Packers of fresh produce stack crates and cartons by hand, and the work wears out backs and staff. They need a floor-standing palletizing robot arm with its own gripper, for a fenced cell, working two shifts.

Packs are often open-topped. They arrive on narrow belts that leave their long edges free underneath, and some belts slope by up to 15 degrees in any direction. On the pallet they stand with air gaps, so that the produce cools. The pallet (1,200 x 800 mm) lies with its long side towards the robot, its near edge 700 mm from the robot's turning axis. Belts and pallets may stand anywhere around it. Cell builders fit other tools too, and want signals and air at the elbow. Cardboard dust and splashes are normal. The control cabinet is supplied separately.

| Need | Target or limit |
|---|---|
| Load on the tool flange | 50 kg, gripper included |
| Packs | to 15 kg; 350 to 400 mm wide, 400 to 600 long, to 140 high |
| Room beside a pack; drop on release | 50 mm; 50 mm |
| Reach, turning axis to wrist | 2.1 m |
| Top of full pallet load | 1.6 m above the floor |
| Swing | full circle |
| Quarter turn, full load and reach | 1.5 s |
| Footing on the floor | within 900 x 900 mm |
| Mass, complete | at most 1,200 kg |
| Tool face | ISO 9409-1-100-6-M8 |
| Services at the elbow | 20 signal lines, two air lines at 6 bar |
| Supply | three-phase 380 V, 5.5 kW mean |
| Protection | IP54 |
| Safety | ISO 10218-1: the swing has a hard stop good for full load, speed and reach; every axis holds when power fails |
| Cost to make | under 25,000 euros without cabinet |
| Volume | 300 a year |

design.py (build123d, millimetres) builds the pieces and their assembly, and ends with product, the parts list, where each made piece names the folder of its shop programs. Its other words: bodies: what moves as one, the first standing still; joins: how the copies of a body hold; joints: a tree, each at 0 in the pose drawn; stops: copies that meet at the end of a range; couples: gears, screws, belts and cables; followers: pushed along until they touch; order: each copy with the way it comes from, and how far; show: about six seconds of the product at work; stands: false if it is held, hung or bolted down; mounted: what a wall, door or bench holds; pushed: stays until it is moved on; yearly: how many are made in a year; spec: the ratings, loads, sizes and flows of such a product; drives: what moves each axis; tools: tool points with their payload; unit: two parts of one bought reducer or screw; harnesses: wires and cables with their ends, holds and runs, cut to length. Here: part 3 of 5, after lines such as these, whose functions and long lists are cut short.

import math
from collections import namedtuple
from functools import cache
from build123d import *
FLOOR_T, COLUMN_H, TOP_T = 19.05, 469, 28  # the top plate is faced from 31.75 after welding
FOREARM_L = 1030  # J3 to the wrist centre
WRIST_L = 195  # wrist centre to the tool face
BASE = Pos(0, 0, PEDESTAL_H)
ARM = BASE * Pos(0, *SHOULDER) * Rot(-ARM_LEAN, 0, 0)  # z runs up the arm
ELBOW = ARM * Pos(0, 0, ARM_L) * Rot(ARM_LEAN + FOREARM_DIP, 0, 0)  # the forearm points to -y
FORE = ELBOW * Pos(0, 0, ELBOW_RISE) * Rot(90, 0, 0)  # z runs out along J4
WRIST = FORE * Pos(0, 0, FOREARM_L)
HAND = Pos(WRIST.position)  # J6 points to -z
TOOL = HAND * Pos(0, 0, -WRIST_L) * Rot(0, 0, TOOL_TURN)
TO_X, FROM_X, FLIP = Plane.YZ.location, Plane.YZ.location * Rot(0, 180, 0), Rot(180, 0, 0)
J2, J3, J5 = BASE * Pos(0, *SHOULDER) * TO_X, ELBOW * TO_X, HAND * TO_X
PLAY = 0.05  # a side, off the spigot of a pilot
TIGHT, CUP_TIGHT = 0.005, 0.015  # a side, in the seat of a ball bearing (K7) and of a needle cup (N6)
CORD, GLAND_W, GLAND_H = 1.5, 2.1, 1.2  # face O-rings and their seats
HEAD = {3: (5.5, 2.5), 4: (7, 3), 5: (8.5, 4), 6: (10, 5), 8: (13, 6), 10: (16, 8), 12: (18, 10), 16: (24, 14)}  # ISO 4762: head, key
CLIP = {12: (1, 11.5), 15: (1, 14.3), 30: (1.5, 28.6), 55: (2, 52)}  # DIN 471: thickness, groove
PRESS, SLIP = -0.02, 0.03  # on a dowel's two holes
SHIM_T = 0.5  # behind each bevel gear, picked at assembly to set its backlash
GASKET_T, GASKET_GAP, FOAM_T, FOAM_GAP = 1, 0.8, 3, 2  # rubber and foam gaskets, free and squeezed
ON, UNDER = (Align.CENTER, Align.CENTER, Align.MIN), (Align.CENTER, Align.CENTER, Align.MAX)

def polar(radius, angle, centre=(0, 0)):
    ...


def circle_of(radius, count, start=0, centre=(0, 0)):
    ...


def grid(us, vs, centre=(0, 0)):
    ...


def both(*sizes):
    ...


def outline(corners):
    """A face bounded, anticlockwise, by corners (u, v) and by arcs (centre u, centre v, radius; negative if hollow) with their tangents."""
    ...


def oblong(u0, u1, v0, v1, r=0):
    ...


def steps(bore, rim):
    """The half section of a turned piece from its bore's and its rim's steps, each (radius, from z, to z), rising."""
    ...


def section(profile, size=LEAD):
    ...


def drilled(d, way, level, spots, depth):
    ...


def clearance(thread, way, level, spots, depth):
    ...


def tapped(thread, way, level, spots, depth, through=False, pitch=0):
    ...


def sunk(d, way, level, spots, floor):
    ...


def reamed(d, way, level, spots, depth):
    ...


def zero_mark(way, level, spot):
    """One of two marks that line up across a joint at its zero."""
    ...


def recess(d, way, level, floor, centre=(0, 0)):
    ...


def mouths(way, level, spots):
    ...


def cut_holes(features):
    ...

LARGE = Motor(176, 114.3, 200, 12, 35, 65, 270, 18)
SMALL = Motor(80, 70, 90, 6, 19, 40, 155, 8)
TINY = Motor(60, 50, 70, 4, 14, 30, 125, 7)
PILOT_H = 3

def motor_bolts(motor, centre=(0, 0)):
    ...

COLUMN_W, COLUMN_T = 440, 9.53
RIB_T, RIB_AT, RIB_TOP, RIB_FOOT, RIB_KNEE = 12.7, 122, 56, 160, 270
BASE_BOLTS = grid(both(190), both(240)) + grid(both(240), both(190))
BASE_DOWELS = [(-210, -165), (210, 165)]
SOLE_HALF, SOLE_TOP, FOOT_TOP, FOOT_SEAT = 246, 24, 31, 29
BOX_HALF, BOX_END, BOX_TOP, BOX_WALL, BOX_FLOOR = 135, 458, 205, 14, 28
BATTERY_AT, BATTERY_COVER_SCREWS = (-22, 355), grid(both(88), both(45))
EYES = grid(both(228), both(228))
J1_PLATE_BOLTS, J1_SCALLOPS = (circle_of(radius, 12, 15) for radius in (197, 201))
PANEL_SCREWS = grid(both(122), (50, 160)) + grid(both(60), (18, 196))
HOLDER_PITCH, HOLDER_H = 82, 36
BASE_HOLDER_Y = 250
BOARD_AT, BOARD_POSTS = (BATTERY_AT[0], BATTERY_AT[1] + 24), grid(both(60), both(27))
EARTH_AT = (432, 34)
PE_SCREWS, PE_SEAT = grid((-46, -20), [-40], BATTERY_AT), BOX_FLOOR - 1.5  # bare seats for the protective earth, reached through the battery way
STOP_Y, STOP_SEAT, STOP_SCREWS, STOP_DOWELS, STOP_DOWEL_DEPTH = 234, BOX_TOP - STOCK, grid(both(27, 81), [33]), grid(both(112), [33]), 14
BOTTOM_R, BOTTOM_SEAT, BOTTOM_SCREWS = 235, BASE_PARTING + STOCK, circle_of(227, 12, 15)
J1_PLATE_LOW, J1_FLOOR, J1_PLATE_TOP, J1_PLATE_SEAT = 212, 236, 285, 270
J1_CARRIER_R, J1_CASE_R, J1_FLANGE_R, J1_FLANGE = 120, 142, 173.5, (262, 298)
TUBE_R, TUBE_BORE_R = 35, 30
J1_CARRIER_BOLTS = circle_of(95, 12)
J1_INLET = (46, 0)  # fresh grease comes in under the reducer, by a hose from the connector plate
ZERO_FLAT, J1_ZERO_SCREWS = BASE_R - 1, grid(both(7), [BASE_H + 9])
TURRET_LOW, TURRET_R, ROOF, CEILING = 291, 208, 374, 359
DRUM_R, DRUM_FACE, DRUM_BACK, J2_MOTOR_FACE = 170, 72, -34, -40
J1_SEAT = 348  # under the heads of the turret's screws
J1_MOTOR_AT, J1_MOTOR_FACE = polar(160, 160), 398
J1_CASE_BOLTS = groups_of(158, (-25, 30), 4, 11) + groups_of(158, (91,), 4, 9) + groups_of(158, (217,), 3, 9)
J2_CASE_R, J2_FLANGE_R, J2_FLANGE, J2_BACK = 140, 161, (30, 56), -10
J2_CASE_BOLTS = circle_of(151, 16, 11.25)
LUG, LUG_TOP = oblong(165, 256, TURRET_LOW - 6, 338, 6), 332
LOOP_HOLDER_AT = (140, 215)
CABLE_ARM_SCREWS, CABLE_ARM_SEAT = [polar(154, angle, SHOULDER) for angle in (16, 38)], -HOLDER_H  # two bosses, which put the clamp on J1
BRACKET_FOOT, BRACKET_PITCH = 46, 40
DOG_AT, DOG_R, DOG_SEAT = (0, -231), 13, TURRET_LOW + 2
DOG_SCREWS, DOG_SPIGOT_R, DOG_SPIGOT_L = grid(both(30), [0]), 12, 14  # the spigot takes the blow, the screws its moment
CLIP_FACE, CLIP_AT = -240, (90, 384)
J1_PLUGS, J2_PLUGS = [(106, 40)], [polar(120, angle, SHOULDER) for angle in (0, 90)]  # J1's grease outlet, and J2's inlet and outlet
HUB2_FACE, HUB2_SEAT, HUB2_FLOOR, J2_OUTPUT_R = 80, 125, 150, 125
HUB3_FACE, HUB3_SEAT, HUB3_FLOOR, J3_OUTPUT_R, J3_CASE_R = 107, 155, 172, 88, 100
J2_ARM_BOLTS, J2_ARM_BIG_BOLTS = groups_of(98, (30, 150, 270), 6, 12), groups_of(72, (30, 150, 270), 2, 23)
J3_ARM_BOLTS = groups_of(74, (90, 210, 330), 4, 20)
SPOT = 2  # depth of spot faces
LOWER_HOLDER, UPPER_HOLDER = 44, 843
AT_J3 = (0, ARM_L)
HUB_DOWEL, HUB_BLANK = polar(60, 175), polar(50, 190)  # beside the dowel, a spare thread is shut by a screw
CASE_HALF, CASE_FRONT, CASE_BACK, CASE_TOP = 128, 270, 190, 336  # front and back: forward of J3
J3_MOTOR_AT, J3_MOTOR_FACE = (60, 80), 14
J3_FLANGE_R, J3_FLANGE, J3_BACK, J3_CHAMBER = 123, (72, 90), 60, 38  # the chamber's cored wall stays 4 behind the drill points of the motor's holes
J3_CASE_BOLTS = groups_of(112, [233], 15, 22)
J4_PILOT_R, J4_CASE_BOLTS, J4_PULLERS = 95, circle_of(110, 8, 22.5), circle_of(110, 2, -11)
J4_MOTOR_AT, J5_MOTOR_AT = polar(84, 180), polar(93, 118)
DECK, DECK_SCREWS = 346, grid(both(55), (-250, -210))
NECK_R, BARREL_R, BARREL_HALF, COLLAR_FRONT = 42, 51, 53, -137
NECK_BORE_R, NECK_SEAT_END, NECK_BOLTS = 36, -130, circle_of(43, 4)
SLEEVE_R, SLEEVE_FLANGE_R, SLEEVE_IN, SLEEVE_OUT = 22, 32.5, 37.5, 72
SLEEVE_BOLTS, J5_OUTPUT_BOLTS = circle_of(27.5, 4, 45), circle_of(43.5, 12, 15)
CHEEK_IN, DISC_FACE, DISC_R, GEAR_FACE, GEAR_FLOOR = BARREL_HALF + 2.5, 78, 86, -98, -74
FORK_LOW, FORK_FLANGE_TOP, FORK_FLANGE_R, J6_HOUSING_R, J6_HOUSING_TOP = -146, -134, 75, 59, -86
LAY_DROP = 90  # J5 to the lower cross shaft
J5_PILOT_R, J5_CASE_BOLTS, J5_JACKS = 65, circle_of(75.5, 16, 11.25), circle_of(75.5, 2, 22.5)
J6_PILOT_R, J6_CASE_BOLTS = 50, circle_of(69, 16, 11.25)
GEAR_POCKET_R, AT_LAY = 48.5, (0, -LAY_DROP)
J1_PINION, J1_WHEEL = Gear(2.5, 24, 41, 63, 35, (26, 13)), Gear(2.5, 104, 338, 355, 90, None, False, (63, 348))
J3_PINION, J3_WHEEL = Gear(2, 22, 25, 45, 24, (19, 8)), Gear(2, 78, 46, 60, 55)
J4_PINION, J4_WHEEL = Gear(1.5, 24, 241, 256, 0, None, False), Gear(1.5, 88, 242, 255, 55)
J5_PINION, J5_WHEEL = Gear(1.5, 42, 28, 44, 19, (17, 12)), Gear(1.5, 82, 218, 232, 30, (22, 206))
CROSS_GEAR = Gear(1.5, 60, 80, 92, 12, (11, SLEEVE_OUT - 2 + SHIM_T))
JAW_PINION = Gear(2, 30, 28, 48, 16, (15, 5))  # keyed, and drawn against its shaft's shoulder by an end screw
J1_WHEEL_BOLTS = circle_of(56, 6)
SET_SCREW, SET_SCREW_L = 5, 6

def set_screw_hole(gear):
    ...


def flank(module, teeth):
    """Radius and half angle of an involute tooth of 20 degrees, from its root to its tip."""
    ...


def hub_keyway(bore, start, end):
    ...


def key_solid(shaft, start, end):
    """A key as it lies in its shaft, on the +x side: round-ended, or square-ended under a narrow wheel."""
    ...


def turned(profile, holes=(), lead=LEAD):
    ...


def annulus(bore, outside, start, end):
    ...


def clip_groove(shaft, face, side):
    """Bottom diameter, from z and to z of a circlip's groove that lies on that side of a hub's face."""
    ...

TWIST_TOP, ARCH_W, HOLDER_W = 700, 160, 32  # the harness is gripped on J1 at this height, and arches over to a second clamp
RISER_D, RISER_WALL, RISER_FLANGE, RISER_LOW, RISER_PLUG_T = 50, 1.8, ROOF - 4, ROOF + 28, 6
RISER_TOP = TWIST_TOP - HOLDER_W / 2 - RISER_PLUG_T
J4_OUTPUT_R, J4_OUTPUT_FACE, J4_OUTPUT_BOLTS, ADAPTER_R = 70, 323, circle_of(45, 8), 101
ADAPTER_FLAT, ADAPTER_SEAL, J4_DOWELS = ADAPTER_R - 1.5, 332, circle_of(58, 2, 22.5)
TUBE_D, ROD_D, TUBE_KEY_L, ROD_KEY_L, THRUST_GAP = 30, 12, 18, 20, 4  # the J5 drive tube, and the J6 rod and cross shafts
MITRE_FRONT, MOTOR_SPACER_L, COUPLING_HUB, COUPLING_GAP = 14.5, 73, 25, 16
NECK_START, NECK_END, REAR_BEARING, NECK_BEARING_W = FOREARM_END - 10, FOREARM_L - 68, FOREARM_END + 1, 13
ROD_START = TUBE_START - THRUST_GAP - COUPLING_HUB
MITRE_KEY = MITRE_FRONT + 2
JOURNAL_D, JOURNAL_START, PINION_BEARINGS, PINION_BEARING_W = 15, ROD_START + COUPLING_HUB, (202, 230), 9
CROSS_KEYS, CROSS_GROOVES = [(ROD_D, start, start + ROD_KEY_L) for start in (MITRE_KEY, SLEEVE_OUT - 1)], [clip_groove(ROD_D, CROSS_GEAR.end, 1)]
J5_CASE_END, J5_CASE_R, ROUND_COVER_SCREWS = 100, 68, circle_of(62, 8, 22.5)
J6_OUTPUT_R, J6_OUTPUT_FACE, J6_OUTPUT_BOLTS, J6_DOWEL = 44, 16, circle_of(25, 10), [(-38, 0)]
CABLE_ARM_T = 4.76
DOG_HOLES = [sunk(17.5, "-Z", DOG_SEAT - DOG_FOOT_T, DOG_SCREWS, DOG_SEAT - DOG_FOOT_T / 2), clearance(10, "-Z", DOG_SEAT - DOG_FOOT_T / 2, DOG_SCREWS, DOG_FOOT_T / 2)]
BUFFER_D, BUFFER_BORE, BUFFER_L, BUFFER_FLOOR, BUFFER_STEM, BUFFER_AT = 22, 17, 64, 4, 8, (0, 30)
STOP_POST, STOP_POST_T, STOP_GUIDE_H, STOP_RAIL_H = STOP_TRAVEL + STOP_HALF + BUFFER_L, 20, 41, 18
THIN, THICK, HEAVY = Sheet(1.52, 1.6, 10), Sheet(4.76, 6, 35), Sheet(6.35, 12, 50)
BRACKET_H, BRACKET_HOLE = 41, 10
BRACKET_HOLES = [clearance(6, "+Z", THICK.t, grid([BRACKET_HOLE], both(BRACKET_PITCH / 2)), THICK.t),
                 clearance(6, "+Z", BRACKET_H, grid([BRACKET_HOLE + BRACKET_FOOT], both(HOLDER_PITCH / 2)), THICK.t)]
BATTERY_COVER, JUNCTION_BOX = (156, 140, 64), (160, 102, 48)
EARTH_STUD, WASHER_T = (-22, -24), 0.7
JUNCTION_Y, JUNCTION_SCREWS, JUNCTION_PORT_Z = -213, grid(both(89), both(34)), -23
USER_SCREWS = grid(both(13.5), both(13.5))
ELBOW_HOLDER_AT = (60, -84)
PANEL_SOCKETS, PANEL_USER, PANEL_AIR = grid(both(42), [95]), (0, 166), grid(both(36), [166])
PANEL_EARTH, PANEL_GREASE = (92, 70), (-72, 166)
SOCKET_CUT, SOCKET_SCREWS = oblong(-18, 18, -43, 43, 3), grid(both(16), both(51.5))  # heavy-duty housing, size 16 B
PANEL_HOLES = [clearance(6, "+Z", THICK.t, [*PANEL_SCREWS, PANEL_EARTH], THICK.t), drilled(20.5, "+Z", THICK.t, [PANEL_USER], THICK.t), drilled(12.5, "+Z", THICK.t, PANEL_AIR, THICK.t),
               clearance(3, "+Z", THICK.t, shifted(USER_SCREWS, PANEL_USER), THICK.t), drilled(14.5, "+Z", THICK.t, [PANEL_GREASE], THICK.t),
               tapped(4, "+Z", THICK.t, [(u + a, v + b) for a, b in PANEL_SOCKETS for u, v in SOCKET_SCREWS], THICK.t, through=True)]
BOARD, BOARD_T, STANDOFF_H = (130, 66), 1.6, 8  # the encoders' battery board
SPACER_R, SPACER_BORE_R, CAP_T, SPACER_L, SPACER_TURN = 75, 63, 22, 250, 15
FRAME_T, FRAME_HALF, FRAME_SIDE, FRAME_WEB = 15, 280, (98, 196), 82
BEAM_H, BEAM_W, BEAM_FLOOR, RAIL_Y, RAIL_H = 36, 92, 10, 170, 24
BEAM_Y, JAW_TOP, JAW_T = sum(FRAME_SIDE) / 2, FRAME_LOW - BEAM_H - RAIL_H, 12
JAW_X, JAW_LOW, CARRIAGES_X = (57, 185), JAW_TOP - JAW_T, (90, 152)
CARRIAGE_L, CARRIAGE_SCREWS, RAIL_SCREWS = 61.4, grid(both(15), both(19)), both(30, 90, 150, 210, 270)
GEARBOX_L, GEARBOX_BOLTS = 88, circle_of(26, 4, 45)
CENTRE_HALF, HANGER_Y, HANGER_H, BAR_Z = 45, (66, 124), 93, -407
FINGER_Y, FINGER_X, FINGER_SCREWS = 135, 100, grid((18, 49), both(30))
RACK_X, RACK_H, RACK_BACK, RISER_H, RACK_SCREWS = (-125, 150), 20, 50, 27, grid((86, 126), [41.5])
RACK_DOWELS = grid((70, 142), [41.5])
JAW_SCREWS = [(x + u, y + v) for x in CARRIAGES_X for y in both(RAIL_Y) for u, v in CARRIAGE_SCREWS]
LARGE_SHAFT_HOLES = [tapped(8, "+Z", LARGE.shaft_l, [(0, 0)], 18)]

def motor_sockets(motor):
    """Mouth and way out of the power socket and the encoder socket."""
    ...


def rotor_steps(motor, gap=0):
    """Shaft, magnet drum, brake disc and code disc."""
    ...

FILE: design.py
def motor_case(motor):
    half, cap = motor.flange / 2, -round(0.85 * motor.length)
    with BuildPart() as case:
        with BuildSketch():
            RectangleRounded(motor.flange - 2, motor.flange - 2, half / 8)
            with Locations(*grid(both(half), both(half))):
                relief = 2 * (half - motor.circle / math.sqrt(8) + motor.screw)
                RectangleRounded(relief, relief, motor.screw, mode=Mode.SUBTRACT)
            if motor is LARGE:
                with PolarLocations(half, 4), GridLocations(1, 12, 1, 9):
                    Rectangle(8, 5, mode=Mode.SUBTRACT)
        extrude(amount=cap)
        with BuildSketch():
            RectangleRounded(motor.flange, motor.flange, half / 8)
        extrude(amount=-motor.plate)
        Cylinder(0.8 * half, motor.length, align=UNDER)
        Cylinder(motor.pilot / 2 - PLAY / 2, PILOT_H, align=ON)
        for mouth, way in motor_sockets(motor):
            with Locations(Plane(mouth, x_dir=(0, 0, 1) if motor is LARGE else (1, 0, 0), z_dir=way)):
                if motor is TINY:
                    Box(20, 24, 24, align=UNDER)
                else:
                    Cylinder(10 if motor is SMALL else 13, 14 if motor is SMALL else 36, align=UNDER)
            if motor is LARGE:
                with Locations(Plane((0, *mouth[1:]), z_dir=(0, 1, 0))):
                    Cylinder(11, 40, align=ON)
        room = rotor_steps(motor, 0.5)
        revolve(section(steps([(0, room[0][1], motor.shaft_l)], room), 0), Axis.Z, mode=Mode.SUBTRACT)
        cut_holes([clearance(motor.screw, "+Z", 0, motor_bolts(motor), motor.plate)])
    return case.part


def motor_rotor(motor):
    rim = rotor_steps(motor)
    with BuildPart() as rotor:
        revolve(section(steps([(0, rim[0][1], motor.shaft_l)], rim)), Axis.Z)
        add(key_solid(motor.shaft, round(0.3 * motor.shaft_l), motor.shaft_l - 3))
        cut_holes(LARGE_SHAFT_HOLES if motor is LARGE else [])
    return rotor.part


# ---------------------------------------------------------------- Bought: cycloidal reducers with their main and input bearings, each along its joint's axis
Unit = namedtuple("Unit", "profile holes key keyway socket", defaults=[(), None, None, None])  # key: on a shaft; keyway: for a loose one; socket: a keyed bore


def grooved(radius, start, end, at):
    """A pilot with the groove of its O-ring, cord 2."""
    return [(radius - PLAY, start, at - 1.4), (radius - 1.6, at - 1.4, at + 1.4), (radius - PLAY, at + 1.4, end)]


def collared(radius, start, end, at, gap=0):
    """A shaft or carrier, or with a gap its bore, and the bearing that locates it, drawn as a collar."""
    return [(radius + gap, start, at - gap), (radius + 3 + gap, at - gap, at + 10 + gap), (radius + gap, at + 10 + gap, end)]


def wheel_seat(gear, start):
    bottom, low, high = clip_groove(gear.bore, gear.start, -1)
    return [(gear.bore / 2, start, low), (bottom / 2, low, high), (gear.bore / 2, high, gear.end)]


O_RINGS = {"J1": (J1_CASE_R, 312), "J2": (J2_CASE_R, 18), "J3": (J3_CASE_R, 66), "J4": (J4_PILOT_R, 265), "J5": (J5_PILOT_R, 70), "J6": (J6_PILOT_R, -141)}
J4_CASE_END, J4_CASE_R, J5_FLANGE_END, J6_FLANGE_END, J6_FACE = 315, 122, 88, -155, J6_OUTPUT_FACE - WRIST_L
ROOT_BEARING, J5_SHOULDER = (235, 247), 49  # the drive tube's needle cup in the J4 input, and the bevel wheel's shoulder on the J5 input
WHEEL_KEY = (20, 27, 47)
HUB_SCREW_AT, HUB_SCREW_L = [(0, -75)], 4
JAW_SHAFT_END = JAW_PINION.end - 0.5  # short of the pinion's face, so that the washer clamps the hub
UNITS = {
    "J1 reducer case": Unit(steps(collared(J1_CARRIER_R, 246, 326, 275, PLAY), [(J1_CASE_R, 246, J1_FLANGE[0]), (J1_FLANGE_R, *J1_FLANGE), *grooved(J1_CASE_R, J1_FLANGE[1], 326, O_RINGS["J1"][1])]),
                            [tapped(12, "+Z", J1_FLANGE[1], J1_CASE_BOLTS, 36, through=True)]),
    "J1 reducer carrier": Unit(steps([(50 + PLAY, J1_FLOOR, 250), (80, 250, 258), *collared(50, 258, 328, 300, PLAY)], collared(J1_CARRIER_R - PLAY, J1_FLOOR, 328, 275)),
                               [tapped(12, "-Z", J1_FLOOR, J1_CARRIER_BOLTS, 24), drilled(16, "+Z", 328, circle_of(71, 3, 15), 70)]),  # grease passes its discs and cranks
    "J1 reducer input": Unit(steps([(TUBE_R + 1, 270, 344)], [*collared(50, 270, 329, 300), (64, 329, J1_WHEEL.start), (J1_WHEEL.bore / 2 - PLAY / 2, J1_WHEEL.start, 344)]),
                             [tapped(6, "+Z", J1_WHEEL.start, J1_WHEEL_BOLTS, 9, through=True)]),
    "J2 reducer case": Unit(steps(collared(J2_OUTPUT_R, -7, 90, 40, PLAY), [*grooved(J2_CASE_R, -7, J2_FLANGE[0], O_RINGS["J2"][1]), (J2_FLANGE_R, *J2_FLANGE), (J2_CASE_R, J2_FLANGE[1], 90)]),
                            [clearance(10, "+Z", J2_FLANGE[1], J2_CASE_BOLTS, 26)]),
    "J2 reducer carrier": Unit(steps([(25.05, -5, HUB2_SEAT)], collared(J2_OUTPUT_R - PLAY, -5, HUB2_SEAT, 40)),
                               [tapped(10, "+Z", HUB2_SEAT, J2_ARM_BOLTS, 22), tapped(12, "+Z", HUB2_SEAT, J2_ARM_BIG_BOLTS, 22), reamed(10 + PRESS, "+Z", HUB2_SEAT, [HUB_DOWEL], 16)]),
    "J2 reducer input": Unit(steps([(LARGE.shaft / 2, -30, 25), (4.5, 25, 90), (8, 90, 104)], [(25, -30, 104)]), socket=(LARGE.shaft, -30, 25)),
    "J3 reducer case": Unit(steps(collared(J3_OUTPUT_R, 61, 128, 90, PLAY), [*grooved(J3_CASE_R, 61, J3_FLANGE[0], O_RINGS["J3"][1]), (J3_FLANGE_R, *J3_FLANGE), (J3_CASE_R, J3_FLANGE[1], 128)]),
                            [clearance(8, "+Z", J3_FLANGE[1], J3_CASE_BOLTS, 18)]),
    "J3 reducer carrier": Unit(steps(collared(31, 62, HUB3_SEAT, 85, PLAY), collared(J3_OUTPUT_R - PLAY, 62, HUB3_SEAT, 90)),
                               [tapped(10, "+Z", HUB3_SEAT, J3_ARM_BOLTS, 22), reamed(10 + PRESS, "+Z", HUB3_SEAT, [HUB_DOWEL], 16)]),
    "J3 reducer input": Unit(steps([(14, J3_CHAMBER + 1.5, 120)], [*wheel_seat(J3_WHEEL, J3_CHAMBER + 1.5), *collared(31, J3_WHEEL.end, 120, 85)]), key=(J3_WHEEL.bore, J3_WHEEL.start, J3_WHEEL.end)),
    "J4 reducer case": Unit(steps(collared(J4_OUTPUT_R, 260, J4_CASE_END, 285, PLAY), [*grooved(J4_PILOT_R, 260, CASE_FRONT, O_RINGS["J4"][1]), (J4_CASE_R, CASE_FRONT, J4_CASE_END)]),
                            [clearance(8, "+Z", J4_CASE_END, J4_CASE_BOLTS, 45), tapped(6, "+Z", J4_CASE_END, J4_PULLERS, 14),
                             recess(70, "+X", J4_CASE_R, J4_CASE_R - 1.5, (0, 292)), tapped(4, "+X", J4_CASE_R - 1.5, grid(both(10), [283]), 8)]),
    "J4 reducer carrier": Unit(steps(collared(31, 261, J4_OUTPUT_FACE, 275, PLAY), collared(J4_OUTPUT_R - PLAY, 261, J4_OUTPUT_FACE, 285)),
                               [tapped(8, "+Z", J4_OUTPUT_FACE, J4_OUTPUT_BOLTS, 16), reamed(8 + PRESS, "+Z", J4_OUTPUT_FACE, J4_DOWELS, 10)]),
    "J4 reducer input": Unit(steps([(18.5 - CUP_TIGHT, *ROOT_BEARING), (16.5, ROOT_BEARING[1], 312)], [*wheel_seat(J4_WHEEL, ROOT_BEARING[0]), *collared(31, J4_WHEEL.end, 312, 275)]),
                             key=(J4_WHEEL.bore, J4_WHEEL.start, J4_WHEEL.end)),
    "J5 reducer case": Unit(steps([*collared(54, 60, 95, 76, PLAY), (13.05, 95, J5_CASE_END)], [*grooved(J5_PILOT_R, 60, DISC_FACE, O_RINGS["J5"][1]), (DISC_R - 2, DISC_FACE, J5_FLANGE_END), (J5_CASE_R, J5_FLANGE_END, J5_CASE_END)]),
                            [clearance(6, "+Z", J5_FLANGE_END, J5_CASE_BOLTS, 10), tapped(4, "+Z", J5_CASE_END, ROUND_COVER_SCREWS, 9), drilled(20, "+Z", J5_CASE_END, J5_OUTPUT_BOLTS, 5),
                             tapped(6, "+Z", J5_FLANGE_END, J5_JACKS, 10, through=True)]),
    "J5 reducer carrier": Unit(steps([*collared(13, J5_SHOULDER, 70, 53, PLAY)[:2], *collared(13, 63 + PLAY, 94, 80, PLAY)],
                                     [(36 - PLAY / 2, J5_SHOULDER, BARREL_HALF), *collared(54 - PLAY, BARREL_HALF, 94, 76)]),
                               [sunk(11, "+Z", 94, J5_OUTPUT_BOLTS, 87), clearance(6, "+Z", 87, J5_OUTPUT_BOLTS, 87 - BARREL_HALF)]),
    "J5 reducer input": Unit(steps([(0, 25, 98)], [(10, 25, J5_SHOULDER), *collared(13, J5_SHOULDER, 70, 53)[:2], *collared(13, 63, 98, 80)]), keyway=WHEEL_KEY),
    "J6 reducer case": Unit(steps(collared(J6_OUTPUT_R, -175, -136, -165, PLAY), [(63.5, -175, J6_FLANGE_END), (FORK_FLANGE_R, J6_FLANGE_END, FORK_LOW), *grooved(J6_PILOT_R, FORK_LOW, -136, O_RINGS["J6"][1])]),
                            [clearance(5, "+Z", FORK_LOW, J6_CASE_BOLTS, 9), zero_mark("+Y", 63.5, (0, -170))]),
    "J6 reducer carrier": Unit(steps([(0, J6_FACE, -173), *collared(8.5, -173, -155, -169, PLAY)[:2], *collared(8.5, PLAY - 159, -137, -150, PLAY)], collared(J6_OUTPUT_R - PLAY, J6_FACE, -137, -165)),
                               [tapped(6, "-Z", J6_FACE, J6_OUTPUT_BOLTS, 14), reamed(6 + PRESS, "-Z", J6_FACE, J6_DOWEL, 10)]),
    "J6 reducer input": Unit(steps([(0, -172, -LAY_DROP - MITRE_FRONT)], [*collared(8.5, -172, -155, -169)[:2], *collared(8.5, -159, -LAY_DROP - SLEEVE_IN, -150),
                                                                          (ROD_D / 2, -LAY_DROP - SLEEVE_IN, -LAY_DROP - MITRE_FRONT)]),
                             keyway=(ROD_D, -LAY_DROP - MITRE_KEY - ROD_KEY_L, -LAY_DROP - MITRE_KEY)),
    "Gearbox case": Unit(steps([(12.05, -GEARBOX_L, PILOT_H)], [(41, -GEARBOX_L, -62), (30, -62, 0), (20 - PLAY / 2, 0, PILOT_H)]),
                         [tapped(4, "-Z", -GEARBOX_L, motor_bolts(TINY), 10), tapped(5, "+Z", 0, GEARBOX_BOLTS, 12), drilled(10, "-Y", -41, HUB_SCREW_AT, 30)]),
    "Gearbox input": Unit(steps([(TINY.shaft / 2, -82, -57), (0, -57, -40)], [(12, -82, -40)]), [tapped(4, "-Y", -12, HUB_SCREW_AT, 6, through=True)], socket=(TINY.shaft, -82, -57)),
    "Gearbox output": Unit(steps([(0, -39.5, JAW_SHAFT_END)], [(12, -39.5, JAW_PINION.hub[1]), (JAW_PINION.bore / 2, JAW_PINION.hub[1], JAW_SHAFT_END)]),
                           [tapped(5, "+Z", JAW_SHAFT_END, [(0, 0)], 14)], key=(JAW_PINION.bore, 20, 45)),
}


def unit_part(name):
    unit = UNITS[name]
    with BuildPart() as part:
        revolve(section(unit.profile), Axis.Z)
        if name == "Gearbox case":
            Box(TINY.flange + 2, TINY.flange + 2, 300, mode=Mode.INTERSECT)
            cut_holes([recess(TINY.pilot, "-Z", -GEARBOX_L, PILOT_H + 1 - GEARBOX_L)])
        if unit.key:
            add(key_solid(*unit.key))
        if unit.keyway:
            add(key_solid(*unit.keyway), mode=Mode.SUBTRACT)
        if unit.socket:
            add(hub_keyway(*unit.socket), mode=Mode.SUBTRACT)
        cut_holes(unit.holes)
    return part.part


# ---------------------------------------------------------------- Bought: stock bevel gears, hardened and keyed. The apex is the origin
Bevel = namedtuple("Bevel", "module teeth mate face bore hub front back screw screw_at")
J5_BEVEL_PINION = Bevel(2.5, 25, 25, 11, TUBE_D, 44, 25, FOREARM_L - NECK_END - CLIP[TUBE_D][0] - SHIM_T, 4, 58)
J5_BEVEL_WHEEL = Bevel(2.5, 25, 25, 11, 20, 44, 25, J5_SHOULDER - SHIM_T, 4, 42)
MITRE = Bevel(2, 20, 20, 9, ROD_D, 24, MITRE_FRONT, SLEEVE_IN - SHIM_T, 4, 31)


def hub_thread(gear):
    return [tapped(gear.screw, "-X", -gear.hub / 2, [(0, gear.screw_at)], (gear.hub - gear.bore) / 2 + 1, through=True)]


def bevel_gear(gear):
    cone = math.atan2(gear.teeth, gear.mate)
    slant = gear.module * gear.teeth / 2 / math.sin(cone)
    heel = [(r * math.cos(cone), slant / math.cos(cone) - r * math.sin(cone), half / math.cos(cone)) for r, half in flank(gear.module, gear.teeth / math.cos(cone))]
    toe = 1 - gear.face / slant
    (root_r, root_z, _), (tip_r, tip_z, _) = heel[0], heel[-1]
    seat, land = gear.bore / 2, gear.bore / 2 + 4  # H7, with key and set screw; the land bears on the shim
    blank = [(seat, gear.front), (root_r * toe, gear.front), (tip_r * toe, tip_z * toe), (tip_r, tip_z), (root_r - 1, root_z + 2), (gear.hub / 2, root_z + 3),
             (gear.hub / 2, gear.back - 0.5), (land, gear.back), (seat, gear.back)]
    side = [(r, z, 180 / gear.teeth - half) for r, z, half in heel + [(tip_r + 1, tip_z - 1, heel[-1][2])]]
    gap = [Vector(*polar(r, sign * half), z) / z for sign in (-1, 1) for r, z, half in side[::-sign]]
    cutter = Solid.make_loft([Wire.make_polygon([p * z for p in gap]) for z in (tip_z * toe - 1, root_z + 2)], ruled=True)
    with BuildPart() as wheel:
        revolve(section(blank, 0), Axis.Z)
        add([Rot(0, 0, 360 * (k + 0.5) / gear.teeth) * cutter for k in range(gear.teeth)], mode=Mode.SUBTRACT)
        add(hub_keyway(gear.bore, 0, gear.back), mode=Mode.SUBTRACT)
        cut_holes(hub_thread(gear))
    return wheel.part


# ---------------------------------------------------------------- Bought: standard parts
BEARINGS = {"6001": (12, 28, 8), "6002": (JOURNAL_D, 32, PINION_BEARING_W), "6006": (30, 55, NECK_BEARING_W), "6813": (65, 85, 10)}
SHIMS = {"Mitre shim": (ROD_D, 16), "Pinion shim": (TUBE_D, 37), "Wheel shim": (J5_BEVEL_WHEEL.bore, 26)}
GREASE_PLUG = steps([(0, -8, 3)], [(5, -8, 0), (7, 0, 3)])  # DIN 908 M10 x 1
COUNTERSUNK = [(0, -16), (2.5, -16), (2.5, -3.1), (5.6, 0), (0, 0)]  # ISO 10642 M5 x 16
AIR_UNION = steps([(3, -20, 14)], [(6, -20, 1), (7, 1, 14)])
GLAND_L, GLAND_SEAL = 30, 22  # its height, and where its insert grips
GREASE_UNION_H, GREASE_FITTING_H = 13, 20

GREASE_UNION_HOLES = [tapped(10, "+Z", GREASE_UNION_H, [(0, 0)], 10, pitch=1)]

COUPLING_R = 20


def coupling_thread(bore):
    return [tapped(4, "-X", -COUPLING_R, [(0, 10)], COUPLING_R - bore / 2 + 1, through=True)]


def jaws(count, first, start, end):
    jaw_ = Solid.revolve(section(annulus(24, 2 * COUPLING_R - 2, start, end), 0), 30, Axis.Z)
    return [Rot(0, 0, first + 360 * k / count) * jaw_ for k in range(count)]


def coupling(bore):
    with BuildPart() as hub:
        revolve(section(annulus(bore, 2 * COUPLING_R, 0, COUPLING_HUB)), Axis.Z)
        add(jaws(3, 15, COUPLING_HUB - 1, COUPLING_HUB + COUPLING_GAP - 2))
        add(hub_keyway(bore, 0, COUPLING_HUB), mode=Mode.SUBTRACT)
        cut_holes(coupling_thread(bore))
    return hub.part


def coupling_spider():
    with BuildPart() as spider:
        revolve(section(annulus(16, 2 * COUPLING_R - 3, 0, COUPLING_GAP), 0), Axis.Z)
        add(jaws(6, 15, 0, COUPLING_GAP), mode=Mode.SUBTRACT)
    return spider.part


def bearing_ring(size, inner):
    bore, outside, width = BEARINGS[size]
    parting = bore + 0.32 * (outside - bore)
    return turned(annulus(bore, parting, 0, width) if inner else annulus(parting + 0.1, outside, 0, width), lead=0.3)


@cache
def cap_screw(d, length):
    with BuildPart() as screw:
        revolve(section(steps([(0, -length, d)], [(d / 2, -length, 0), (HEAD[d][0] / 2, 0, d)]), d / 16), Axis.Z)
        with BuildSketch(Plane.XY.offset(d)):
            RegularPolygon(HEAD[d][1] / 2, 6, major_radius=False)
        extrude(amount=-0.55 * d, mode=Mode.SUBTRACT)
    return screw.part


def socketed(profile, key, top, depth):
    with BuildPart() as screw:
        revolve(section(profile, 0), Axis.Z)
        with BuildSketch(Plane.XY.offset(top)):
            RegularPolygon(key / 2, 6, major_radius=False)
        extrude(amount=-depth, mode=Mode.SUBTRACT)
    return screw.part


def hexagon(across, height, profile=None, bore=0):
    with BuildPart() as part:
        with BuildSketch():
            RegularPolygon(across / 2, 6, major_radius=False)
        extrude(amount=height)
        if profile:
            revolve(section(profile), Axis.Z)
        if bore:
            Hole(bore / 2)
    return part.part


def cable_gland():
    with BuildPart() as body:
        add(hexagon(30, 6, annulus(0, 25, -10, GLAND_L)))
        add(Pos(0, 0, 13) * hexagon(30, 12))
        Hole(7.75)  # the insert's six holes are drawn as one
        cut_holes([drilled(19, "-Z", -10, [(0, 0)], 24)])
    return body.part


def grease_union():
    with BuildPart() as union:
        add(hexagon(19, GREASE_UNION_H, annulus(0, 14, -20, 1), 6))
        cut_holes(GREASE_UNION_HOLES)
    return union.part


def riser_plug():
    """Its tapered nose enters the pipe, which squeezes the rubber by 14% and onto the bundle; the cable clamp presses its collar down by as much."""
    bore, collar = RISER_D / 2 - RISER_WALL, RISER_PLUG_T + 1
    return turned(steps([(BUNDLE_D / 2, -16, collar)], [(bore - 1, -16, -16), (bore + 1.3, -10, 0), (RISER_D / 2 + 2, 0, collar)]), lead=1)


def toothed_washer():
    with BuildPart() as washer:
        with BuildSketch():
            Circle(5.5)
            Circle(3.2, mode=Mode.SUBTRACT)
            with PolarLocations(5.5, 8):
                Rectangle(2.4, 1.6, mode=Mode.SUBTRACT)
        extrude(amount=WASHER_T)
    return washer.part


def standoff():
    with BuildPart() as post:
        add(hexagon(5.5, STANDOFF_H, annulus(0, 3, -6, 1)))
        cut_holes([drilled(3, "+Z", STANDOFF_H, [(0, 0)], 6)])
    return post.part


def circlip(shaft):
    t, groove = CLIP[shaft]
    with BuildPart() as clip:
        revolve(section(annulus(groove, 1.12 * shaft + 2.5, 0, t), 0), Axis.Z)
        with Locations((-shaft / 2, 0, 0)):
            Box(shaft / 2 + 2, shaft / 8, 3 * t, mode=Mode.SUBTRACT)
    return clip.part


def o_ring(axis):
    with BuildPart() as ring:
        Torus(O_RINGS[axis][0] - 0.6, 1)
    return ring.part


FACE_RINGS = {"J1 carrier ring": 110, "J1 motor ring": 114, "J2 carrier ring": 70, "J3 carrier ring": 70, "J3 motor ring": 110, "Wrist motor ring": 70, "J4 carrier ring": 70,
              "J5 carrier ring": 72, "Sleeve ring": 2 * SLEEVE_R, "Neck ring": 2 * NECK_BORE_R, "Round cover ring": 110}


def face_ring(name):
    """As it lies in its gland, below the face z = 0."""
    with BuildPart() as ring:
        with Locations((0, 0, -GLAND_H / 2)):
            Torus((FACE_RINGS[name] + GLAND_W) / 2, CORD / 2)
    return ring.part


def lip_seal(shaft, outside, width):
    r, rim = shaft / 2, outside / 2 + 0.15  # DIN 3760: the rubber rim is oversize
    return turned([(r + 1, 0), (rim, 0), (rim, width), (rim - 2, width), (rim - 2, 2), (r + 3, 2), (r + 2, width - 1), (r - 0.2, width - 2.5)], lead=0)


def eye_bolt():
    with BuildPart() as bolt:
        revolve(section([(0, -20.5), (6, -20.5), (6, 0), (15, 0), (15, 4.5), (3.4, 10), (0, 10)]), Axis.Z)
        with Locations(Location((0, 0, 26), (90, 0, 0))):
            Torus(21, 6)
    return bolt.part


HOLDER_EAR, CONDUIT_D, BUNDLE_D = 14, 54.5, 30


def holder(bore):
    """A hinged clamp along x, whose cap is latched over the conduit."""
    with BuildPart() as clamp:
        with BuildSketch(Plane.YZ):
            with Locations((0, (HOLDER_EAR - HOLDER_H) / 2)):
                RectangleRounded(HOLDER_PITCH + 16, HOLDER_EAR + HOLDER_H, 3)
            Circle(HOLDER_H - 1)
            Circle(bore / 2, mode=Mode.SUBTRACT)
        extrude(amount=HOLDER_W / 2, both=True)
        chamfer(clamp.edges().filter_by(GeomType.CIRCLE).filter_by(lambda e: abs(e.radius - bore / 2) < 0.01), 2)
        if bore == CONDUIT_D:
            with BuildSketch(Plane.XZ.offset(HOLDER_PITCH / 2 + 8)), Locations((0, -8)):
                SlotOverall(30, 18, rotation=90)
            extrude(amount=3)  # the latch's button
            with Locations((0, 0, HOLDER_H)):
                Box(12, 6, 8, mode=Mode.SUBTRACT)
        cut_holes([clearance(6, "+Z", HOLDER_EAR, grid([0], both(HOLDER_PITCH / 2)), HOLDER_EAR + HOLDER_H)])
    return clamp.part


CLIP_D, CLIP_EYE, CLIP_EAR = 12, (16, 8), 2


def p_clip():
    with BuildPart() as clip:
        with BuildSketch(Plane.YZ):
            add(outline(oblong(-7, CLIP_EYE[0], 0, CLIP_EAR)))
            with Locations(CLIP_EYE):
                Circle(CLIP_EYE[1] - 0.1)
                Circle(CLIP_D / 2 - 0.1, mode=Mode.SUBTRACT)
        extrude(amount=7.5, both=True)
        cut_holes([clearance(6, "+Z", CLIP_EAR, [(0, 0)], CLIP_EAR)])
    return clip.part


def lead_plug(columns):
    with BuildPart() as plug:
        Box(4.2 * columns + 1.2, 9.6, 12, align=UNDER)
        with GridLocations(4.2, 4.2, columns, 2):
            Box(3.7, 3.7, 24, align=UNDER)
        with Locations((0, 6, -4)):
            Box(4, 2.5, 16, align=UNDER)
    return plug.part


def heavy_socket():
    with BuildPart() as socket:
        extrude(outline(oblong(-22, 22, -57, 57, 4)), amount=4)
        extrude(outline(oblong(-21, 21, -46, 46, 4)), amount=29)
        extrude(outline(oblong(-17, 17, -42, 42, 3)), amount=-16)
        extrude(Plane.XY.offset(14) * outline(oblong(-17, 17, -42, 42, 3)), amount=20, mode=Mode.SUBTRACT)
        cut_holes([clearance(4, "+Z", 4, SOCKET_SCREWS, 4)])
    return socket.part


def user_socket():
    with BuildPart() as socket:
        extrude(outline(oblong(-18, 18, -18, 18, 3)), amount=3)
        revolve(section(steps([(0, -14, 8), (11, 8, 18)], [(10, -14, 1), (14, 1, 18)])), Axis.Z)
        cut_holes([clearance(3, "+Z", 3, USER_SCREWS, 3)])
    return socket.part


def rail_section(play):
    half = [(7.5 + play, -play), (7.5 + play, 6.8), (5.5 + play, 8.7), (5.5 + play, 10.2), (7.5 + play, 12), (7.5 + play, 15 + play)]
    return half + [(-u, v) for u, v in reversed(half)]


def guide_rail():
    with BuildPart() as rail:
        extrude(Plane.YZ * outline(rail_section(0)), amount=FRAME_HALF, both=True)
        with Locations(*[(x, 0, 15) for x in RAIL_SCREWS]):
            CounterBoreHole(2.25, 3.75, 5.3)
    return rail.part


CARRIAGE_HOLES = [tapped(5, "+Z", RAIL_H, CARRIAGE_SCREWS, 8.9, through=True),
                  *[drilled(4, way, side * CARRIAGE_L / 2, [(0, 19)], 4) for way, side in (("+X", 1), ("-X", -1))]]  # grease ports


def carriage():
    with BuildPart() as block:
        with Locations((0, 0, RAIL_H)):
            Box(39.4, 32, 19.7, align=UNDER)
            Box(39.4, 47, 8.9, align=UNDER)
        with Locations((0, 0, 4.3)):
            Box(CARRIAGE_L, 31, 18.7, align=ON)
        extrude(Plane.YZ * outline(rail_section(0.15)), amount=CARRIAGE_L, both=True, mode=Mode.SUBTRACT)
        cut_holes(CARRIAGE_HOLES)
    return block.part


# ---------------------------------------------------------------- Where each copy lies
def meshed(place, teeth, mate, mate_teeth, contact):
    """The place turned about its own axis until its teeth lie in the gaps of its mate."""
    angles, runs = [], []
    for frame in (Plane(place), Plane(mate)):
        here = frame.to_local_coords(contact)
        angles.append(math.degrees(math.atan2(here.Y, here.X)))
        runs.append(frame.z_dir.cross(contact - frame.origin))
    return place * Rot(0, 0, angles[0] - (math.copysign(mate_teeth, runs[0].dot(runs[1])) * angles[1] + 180) % 360 / teeth)


def spur_mesh(place, gear, mate, mate_gear):
    return meshed(place, gear.teeth, mate, mate_gear.teeth, (place.position + mate.position) / 2)


def bevel_mesh(place, gear, mate):
    return meshed(place, gear.teeth, mate, gear.mate, place.position + Plane(place).z_dir + Plane(mate).z_dir)


def along(frame, *levels):
    return [frame * Pos(0, 0, level) for level in levels]


def seats(frames, way, level, spots):
    return [frame * mouth for frame in (frames if isinstance(frames, list) else [frames]) for mouth in mouths(way, level, spots)]


def set_screw_seat(frame, gear):
    return seats(frame, "-X", -gear.bore / 2 - SET_SCREW_L, set_screw_hole(gear)[0].spots)


def hub_screw_seat(frame, gear):
    return seats(frame, "-X", -gear.bore / 2 - HUB_SCREW_L, hub_thread(gear)[0].spots)


def bracket_under(frame):
    return frame * Pos(-BRACKET_HOLE - BRACKET_FOOT, 0, -BRACKET_H - HOLDER_H)


QUARTERS, UPRIGHT_SHEET = [Rot(0, 0, turn) for turn in range(0, 360, 90)], Rot(90, 0, 0)
J1_MOTOR, J2_MOTOR = BASE * Pos(*J1_MOTOR_AT, J1_MOTOR_FACE) * FLIP, J2 * Pos(0, 0, J2_MOTOR_FACE)
J3_MOTOR = J3 * Pos(*J3_MOTOR_AT, J3_MOTOR_FACE) * Rot(0, 0, 180)
J4_LAY, J5_MOTOR = FORE * Pos(*J4_MOTOR_AT), FORE * Pos(*J5_MOTOR_AT, CASE_BACK)
ON_SPACER = Pos(0, 0, CASE_BACK - MOTOR_SPACER_L)
J4_MOTOR, J6_MOTOR = J4_LAY * ON_SPACER, FORE * ON_SPACER
J1_ROTOR, J3_ROTOR = spur_mesh(J1_MOTOR, J1_PINION, BASE, J1_WHEEL), spur_mesh(J3_MOTOR, J3_PINION, J3, J3_WHEEL)
J4_SHAFT, J5_ROTOR = spur_mesh(J4_LAY, J4_PINION, FORE, J4_WHEEL), spur_mesh(J5_MOTOR, J5_PINION, FORE, J5_WHEEL)
TUBE_TIP = WRIST * FLIP
UPPER_SLEEVE, LOWER_SLEEVE = WRIST * FROM_X, HAND * Pos(0, *AT_LAY) * FROM_X
J5_INPUT, UPPER_SHAFT = bevel_mesh(WRIST * TO_X, J5_BEVEL_WHEEL, TUBE_TIP), bevel_mesh(UPPER_SLEEVE, MITRE, TUBE_TIP)
LOWER_SHAFT = spur_mesh(LOWER_SLEEVE, CROSS_GEAR, UPPER_SHAFT, CROSS_GEAR)
J6_MITRE = bevel_mesh(HAND * Pos(0, *AT_LAY) * FLIP, MITRE, LOWER_SHAFT)
GEAR_COVER_AT = HAND * Pos(GEAR_FACE - GASKET_GAP, 0, 0) * FROM_X
RAISED = BRACKET_H + HOLDER_H
BASE_HOLD = BASE * Pos(0, BASE_HOLDER_Y, BOX_FLOOR + HOLDER_H) * QUARTERS[1]
TURRET_HOLD, ARCH_HOLD = (BASE * Pos(0, y, TWIST_TOP) * Rot(0, 90, 0) for y in (0, ARCH_W))
STOP_AT, DOG_PLACE = BASE * Pos(0, STOP_Y, STOP_SEAT), BASE * Pos(*DOG_AT)
BOTTOM_AT = BASE * Pos(0, 0, BOTTOM_SEAT - FOAM_GAP - THIN.t)
LOOP_HOLD, ELBOW_HOLD = BASE * Pos(*LOOP_HOLDER_AT, LUG_TOP + RAISED), ELBOW * Pos(*ELBOW_HOLDER_AT, DECK + THICK.t + HOLDER_H)
LOWER_HOLD, UPPER_HOLD = (ARM * Pos(floor + RAISED, 0, at) * Rot(0, 90, 0) for floor, at in ((HUB2_FLOOR, LOWER_HOLDER), (HUB3_FLOOR, UPPER_HOLDER)))
CLIP_PLACE = BASE * Plane((CLIP_FACE, *CLIP_AT), x_dir=(0, -1, 0), z_dir=(-1, 0, 0)).location
PANEL_AT = BASE * Plane((0, BOX_END + GASKET_GAP, 0), x_dir=(-1, 0, 0), z_dir=(0, 1, 0)).location
BOARD_PLACE = BASE * Pos(*BOARD_AT, BOX_TOP + STANDOFF_H)
COVER_AT = BASE * Pos(*BATTERY_AT, BOX_TOP + FOAM_GAP + BATTERY_COVER[2] - THIN.t)
EARTH_POINTS = seats(BASE, "+X", BOX_HALF - 1.5, [EARTH_AT]) + seats(COVER_AT, "+X", BATTERY_COVER[0] / 2, [EARTH_STUD]) + seats(BASE, "+Z", PE_SEAT, PE_SCREWS)
JUNCTION_AT = ELBOW * Pos(0, JUNCTION_Y, DECK + THICK.t + FOAM_GAP + JUNCTION_BOX[2] - THIN.t)
JUNCTION_FRONT = -JUNCTION_BOX[1] / 2
GEARBOX = TOOL * Pos(0, 0, -SPACER_L) * Rot(0, 0, SPACER_TURN) * Rot(0, 180, 0)
JAW_MOTOR, JAW_SHAFT = GEARBOX * Pos(0, 0, -GEARBOX_L), TOOL * Pos(0, 0, -SPACER_L) * FLIP
SIDES = [TOOL, TOOL * QUARTERS[2]]
END_PLATES = [side * Pos(FRAME_HALF, y, -SPACER_L) * TO_X for side in SIDES for y in both(BEAM_Y)]
HANGERS = [side * Pos(0, -HANGER_Y[0], JAW_LOW) * UPRIGHT_SHEET for side in SIDES]
BAR_PLACE = TOOL * Pos(0, 0, BAR_Z) * UPRIGHT_SHEET
LEAD_PLUGS = [TOOL * Plane(at, z_dir=back).location for at, back in (((32, -90, -178), (1, 3, 6)), ((48, -214, -262), (2, 2, 3)))]


def jaw(side):
    fingers = [side * Pos(FINGER_X, y, JAW_LOW - HEAVY.t) for y in both(FINGER_Y)]
    return {"Jaw plate": along(side, JAW_LOW), "Rack riser": along(side, JAW_TOP), "Rack": along(side, JAW_TOP + RISER_H), "Finger": fingers,
            "Finger gusset": [finger * Pos(0, THICK.t / 2, 0) * UPRIGHT_SHEET for finger in fingers],
            "Carriage": [side * Pos(x, y, JAW_TOP + RAIL_H) * FLIP for x in CARRIAGES_X for y in both(RAIL_Y)],
            "Carriage screw": seats(side, "-Z", JAW_LOW + 6, JAW_SCREWS), "Finger screw": seats(fingers, "-Z", 0, FINGER_SCREWS),
            "Rack screw": seats(side, "+Z", JAW_TOP + RISER_H + RACK_H, RACK_SCREWS), "Rack dowel": seats(side, "+Z", JAW_TOP - 10, RACK_DOWELS)}


def cross_shaft(frame):
    return {"Cross shaft": [frame], "Mitre gear": [frame], "Mitre screw": hub_screw_seat(frame, MITRE), "Cross gear": [frame], "Cross spacer": [frame],
            "Small key": along(frame, *(key[1] for key in CROSS_KEYS)), "Mitre shim": along(frame, MITRE.back, SLEEVE_OUT - 2),
            "Cross bearing inner": along(frame, SLEEVE_IN, SLEEVE_OUT - 10), "Cross circlip": along(frame, CROSS_GEAR.end)}


def sleeve(frame):
    return {"Bearing sleeve": [frame], "Cross bearing outer": along(frame, SLEEVE_IN, SLEEVE_OUT - 10), "Sleeve screw": seats(frame, "+Z", SLEEVE_OUT, SLEEVE_BOLTS)}


def coupled(frame):
    """A wrist motor's rotor behind its spacer, and the jaw coupling to a 12 mm shaft."""
    rotor = frame * ON_SPACER
    hubs = {ROD_D: frame * Pos(0, 0, ROD_START + COUPLING_HUB) * FLIP, SMALL.shaft: rotor * Pos(0, 0, SMALL.shaft_l - COUPLING_HUB)}
    return {"Wrist rotor": [rotor], "Motor hub": [hubs[SMALL.shaft]], "Coupling spider": along(hubs[SMALL.shaft], COUPLING_HUB), "Coupling": [hubs[ROD_D]],
            "Hub screw": [seats(hub, "-X", -bore / 2 - HUB_SCREW_L, coupling_thread(bore)[0].spots)[0] for bore, hub in hubs.items()]}


def user_port(frame, way, level, spot, wall):
    socket = seats(frame, way, level, [spot])
    return {"User socket": socket, "User screw": seats(socket, "+Z", 3, USER_SCREWS), "Socket nut": seats(socket, "-Z", -wall, USER_SCREWS)}


def holder_screws(*frames):
    return seats(list(frames), "+Z", HOLDER_EAR, grid([0], both(HOLDER_PITCH / 2)))


def holder_nuts(*frames):
    return seats(list(frames), "-Z", -HOLDER_H - THICK.t, grid([0], both(HOLDER_PITCH / 2)))


def bracket_screws(*frames):
    return seats([bracket_under(frame) for frame in frames], "+Z", THICK.t, BRACKET_HOLES[0].spots)


def motor_screws(frames, motor):
    return seats(frames, "-Z", -motor.plate, motor_bolts(motor))


LAYOUT = {
    "base": {
        "Floor plate": [Location()], "Column wall": [turn * Pos(-COLUMN_W / 2, COLUMN_W / 2, FLOOR_T) * UPRIGHT_SHEET for turn in QUARTERS],
        "Rib": [turn * Pos(COLUMN_W / 2, y + RIB_T / 2, FLOOR_T) * UPRIGHT_SHEET for turn in QUARTERS for y in both(RIB_AT)], "Top plate": along(BASE, -TOP_T),
        "Base": [BASE], "Base screw": seats(BASE, "+Z", FOOT_SEAT, BASE_BOLTS), "Eye bolt": [BASE * turn * Pos(*EYES[-1], FOOT_SEAT) * Rot(0, 0, 45) for turn in QUARTERS],
        "J1 plate": [BASE], "J1 plate screw": seats(BASE, "+Z", J1_PLATE_SEAT, J1_PLATE_BOLTS), "Cable tube": [BASE],
        "Tube liner": [BASE * Pos(0, 0, J1_PLATE_LOW), BASE * Pos(0, 0, ROOF + 4) * FLIP], "Base dowel": seats(BASE, "+Z", -16, BASE_DOWELS),
        "Stop guide": [STOP_AT], "Stop screw": seats(STOP_AT, "+Z", STOP_GUIDE_H, STOP_SCREWS), "Stop dowel": seats(STOP_AT, "+Z", -STOP_DOWEL_DEPTH, STOP_DOWELS),
        "Stop buffer": seats(STOP_AT, "+X", -STOP_POST, [BUFFER_AT]) + seats(STOP_AT, "-X", STOP_POST, [BUFFER_AT]),
        "Bottom cover": [BOTTOM_AT], "Bottom gasket": along(BOTTOM_AT, THIN.t), "Bottom screw": seats(BOTTOM_AT, "-Z", 0, BOTTOM_SCREWS),
        "Grease fitting": seats(BASE, "-Z", J1_PLATE_LOW, [J1_INLET]), "Grease union": seats(PANEL_AT, "+Z", THICK.t, [PANEL_GREASE]),
        "Grease nut": seats(PANEL_AT, "-Z", 0, [PANEL_GREASE]), "Grease plug": seats(PANEL_AT, "+Z", THICK.t + GREASE_UNION_H, [PANEL_GREASE]),
        "Panel gasket": along(PANEL_AT, -GASKET_GAP), "Battery gasket": [BASE * Pos(*BATTERY_AT, BOX_TOP)],
        "J1 reducer carrier": [BASE], "J1 carrier ring": along(BASE, J1_FLOOR), "J1 carrier screw": seats(BASE, "-Z", J1_PLATE_LOW, J1_CARRIER_BOLTS),
        "J1 zero plate": [BASE * Pos(ZERO_FLAT, 0, J1_ZERO_SCREWS[0][1]) * TO_X], "Zero screw": seats(BASE, "+X", ZERO_FLAT + THIN.t, J1_ZERO_SCREWS),
        "Cable holder": [BASE_HOLD], "Holder screw": holder_screws(BASE_HOLD),
        "Connector plate": [PANEL_AT], "Panel screw": seats(PANEL_AT, "+Z", THICK.t, PANEL_SCREWS),
        "Heavy socket": [PANEL_AT * Pos(*spot, THICK.t) for spot in PANEL_SOCKETS], "Socket screw": seats(PANEL_AT, "+Z", THICK.t + 4, PANEL_HOLES[-1].spots),
        **user_port(PANEL_AT, "+Z", THICK.t, PANEL_USER, THICK.t),
        "Air union": seats(PANEL_AT, "+Z", THICK.t, PANEL_AIR), "Union nut": seats(PANEL_AT, "-Z", 0, PANEL_AIR),
        "Standoff": seats(BOARD_PLACE, "+Z", -STANDOFF_H, BOARD_POSTS), "Battery board": [BOARD_PLACE], "Board screw": seats(BOARD_PLACE, "+Z", BOARD_T, BOARD_POSTS),
        "Battery cover": [COVER_AT], "Battery cover screw": seats(COVER_AT, "+Z", 2 * THIN.t - BATTERY_COVER[2], BATTERY_COVER_SCREWS),
        "Earth stud": seats(PANEL_AT, "-Z", -WASHER_T, [PANEL_EARTH]), "Earth washer": EARTH_POINTS + seats(PANEL_AT, "-Z", 0, [PANEL_EARTH]),
        "Earth screw": [place * Pos(0, 0, WASHER_T) for place in EARTH_POINTS],
        "Earth nut": seats(COVER_AT, "-X", BATTERY_COVER[0] / 2 - THIN.t, [EARTH_STUD]) + seats(PANEL_AT, "+Z", THICK.t, [PANEL_EARTH])},
    "stop pin": {"Stop pin": [STOP_AT]},
    "turret": {
        "Turret": [BASE], "J1 reducer case": [BASE], "J1 O-ring": along(BASE, O_RINGS["J1"][1]), "Turret screw": seats(BASE, "+Z", J1_SEAT, J1_CASE_BOLTS),
        "Tube seal": [BASE * Pos(0, 0, RISER_FLANGE) * FLIP], "Riser foot": [BASE], "Riser tube": [BASE], "Riser plug": along(BASE, RISER_TOP),
        "Stop dog": [DOG_PLACE], "Dog screw": seats(DOG_PLACE, "-Z", DOG_HOLES[-1].level, DOG_SCREWS),
        "Large motor": [J1_MOTOR, J2_MOTOR], "J1 motor ring": [J1_MOTOR * FLIP], "Large motor screw": motor_screws([J1_MOTOR, J2_MOTOR], LARGE),
        "J2 reducer case": [J2], "J2 O-ring": along(J2, O_RINGS["J2"][1]), "J2 case screw": seats(J2, "+Z", J2_FLANGE[1], J2_CASE_BOLTS), "J2 seal": along(J2, J2_BACK - 8),
        "Grease plug": seats(BASE, "+Z", ROOF - 2, J1_PLUGS) + seats(BASE, "-X", DRUM_BACK + 2, J2_PLUGS),
        "Cable arm": [BASE * Pos(CABLE_ARM_SEAT - CABLE_ARM_T, 0, 0) * TO_X], "Cable arm screw": seats(BASE, "-X", CABLE_ARM_SEAT - CABLE_ARM_T, CABLE_ARM_SCREWS),
        "Loop bracket": [bracket_under(LOOP_HOLD)], "Bracket screw": bracket_screws(LOOP_HOLD),
        "Cable holder": [TURRET_HOLD, ARCH_HOLD], "Conduit holder": [LOOP_HOLD], "Cable clip": [CLIP_PLACE], "Clip screw": along(CLIP_PLACE, CLIP_EAR),
        "Holder screw": holder_screws(TURRET_HOLD, ARCH_HOLD, LOOP_HOLD), "Holder nut": holder_nuts(TURRET_HOLD, ARCH_HOLD, LOOP_HOLD)},
    "J1 gear": {"J1 reducer input": [BASE], "J1 wheel": [BASE], "J1 wheel screw": seats(BASE, "+Z", J1_WHEEL.recess[1], J1_WHEEL_BOLTS)},
    "J1 rotor": {"Large rotor": [J1_ROTOR], "J1 pinion": [J1_ROTOR], "Set screw": set_screw_seat(J1_ROTOR, J1_PINION)},
    "J2 rotor": {"Large rotor": [J2_MOTOR], "J2 reducer input": [J2], "J2 input screw": along(J2, 90)},
    "upper arm": {
        "Upper arm": [ARM], "J2 reducer carrier": [ARM * TO_X], "J3 reducer carrier": [ARM * Pos(0, *AT_J3) * TO_X],
        "J2 carrier ring": seats(ARM, "-X", HUB2_SEAT, [(0, 0)]), "J3 carrier ring": seats(ARM, "-X", HUB3_SEAT, [AT_J3]),
        "Hub dowel": seats(ARM, "+X", HUB2_SEAT - 16, [HUB_DOWEL]) + seats(ARM * Pos(0, *AT_J3), "+X", HUB3_SEAT - 16, [HUB_DOWEL]),
        "J2 arm screw": seats(ARM, "+X", HUB2_FLOOR - SPOT, J2_ARM_BOLTS), "J2 arm big screw": seats(ARM, "+X", HUB2_FLOOR - SPOT, J2_ARM_BIG_BOLTS),
        "J3 arm screw": seats(ARM * Pos(0, *AT_J3), "+X", HUB3_FLOOR - SPOT, J3_ARM_BOLTS), "Blanking screw": seats(ARM, "+X", HUB2_FLOOR, [HUB_BLANK]),
        "Holder bracket": [bracket_under(LOWER_HOLD), bracket_under(UPPER_HOLD)], "Bracket screw": bracket_screws(LOWER_HOLD, UPPER_HOLD),
        "Conduit holder": [LOWER_HOLD, UPPER_HOLD], "Holder screw": holder_screws(LOWER_HOLD, UPPER_HOLD), "Holder nut": holder_nuts(LOWER_HOLD, UPPER_HOLD)},
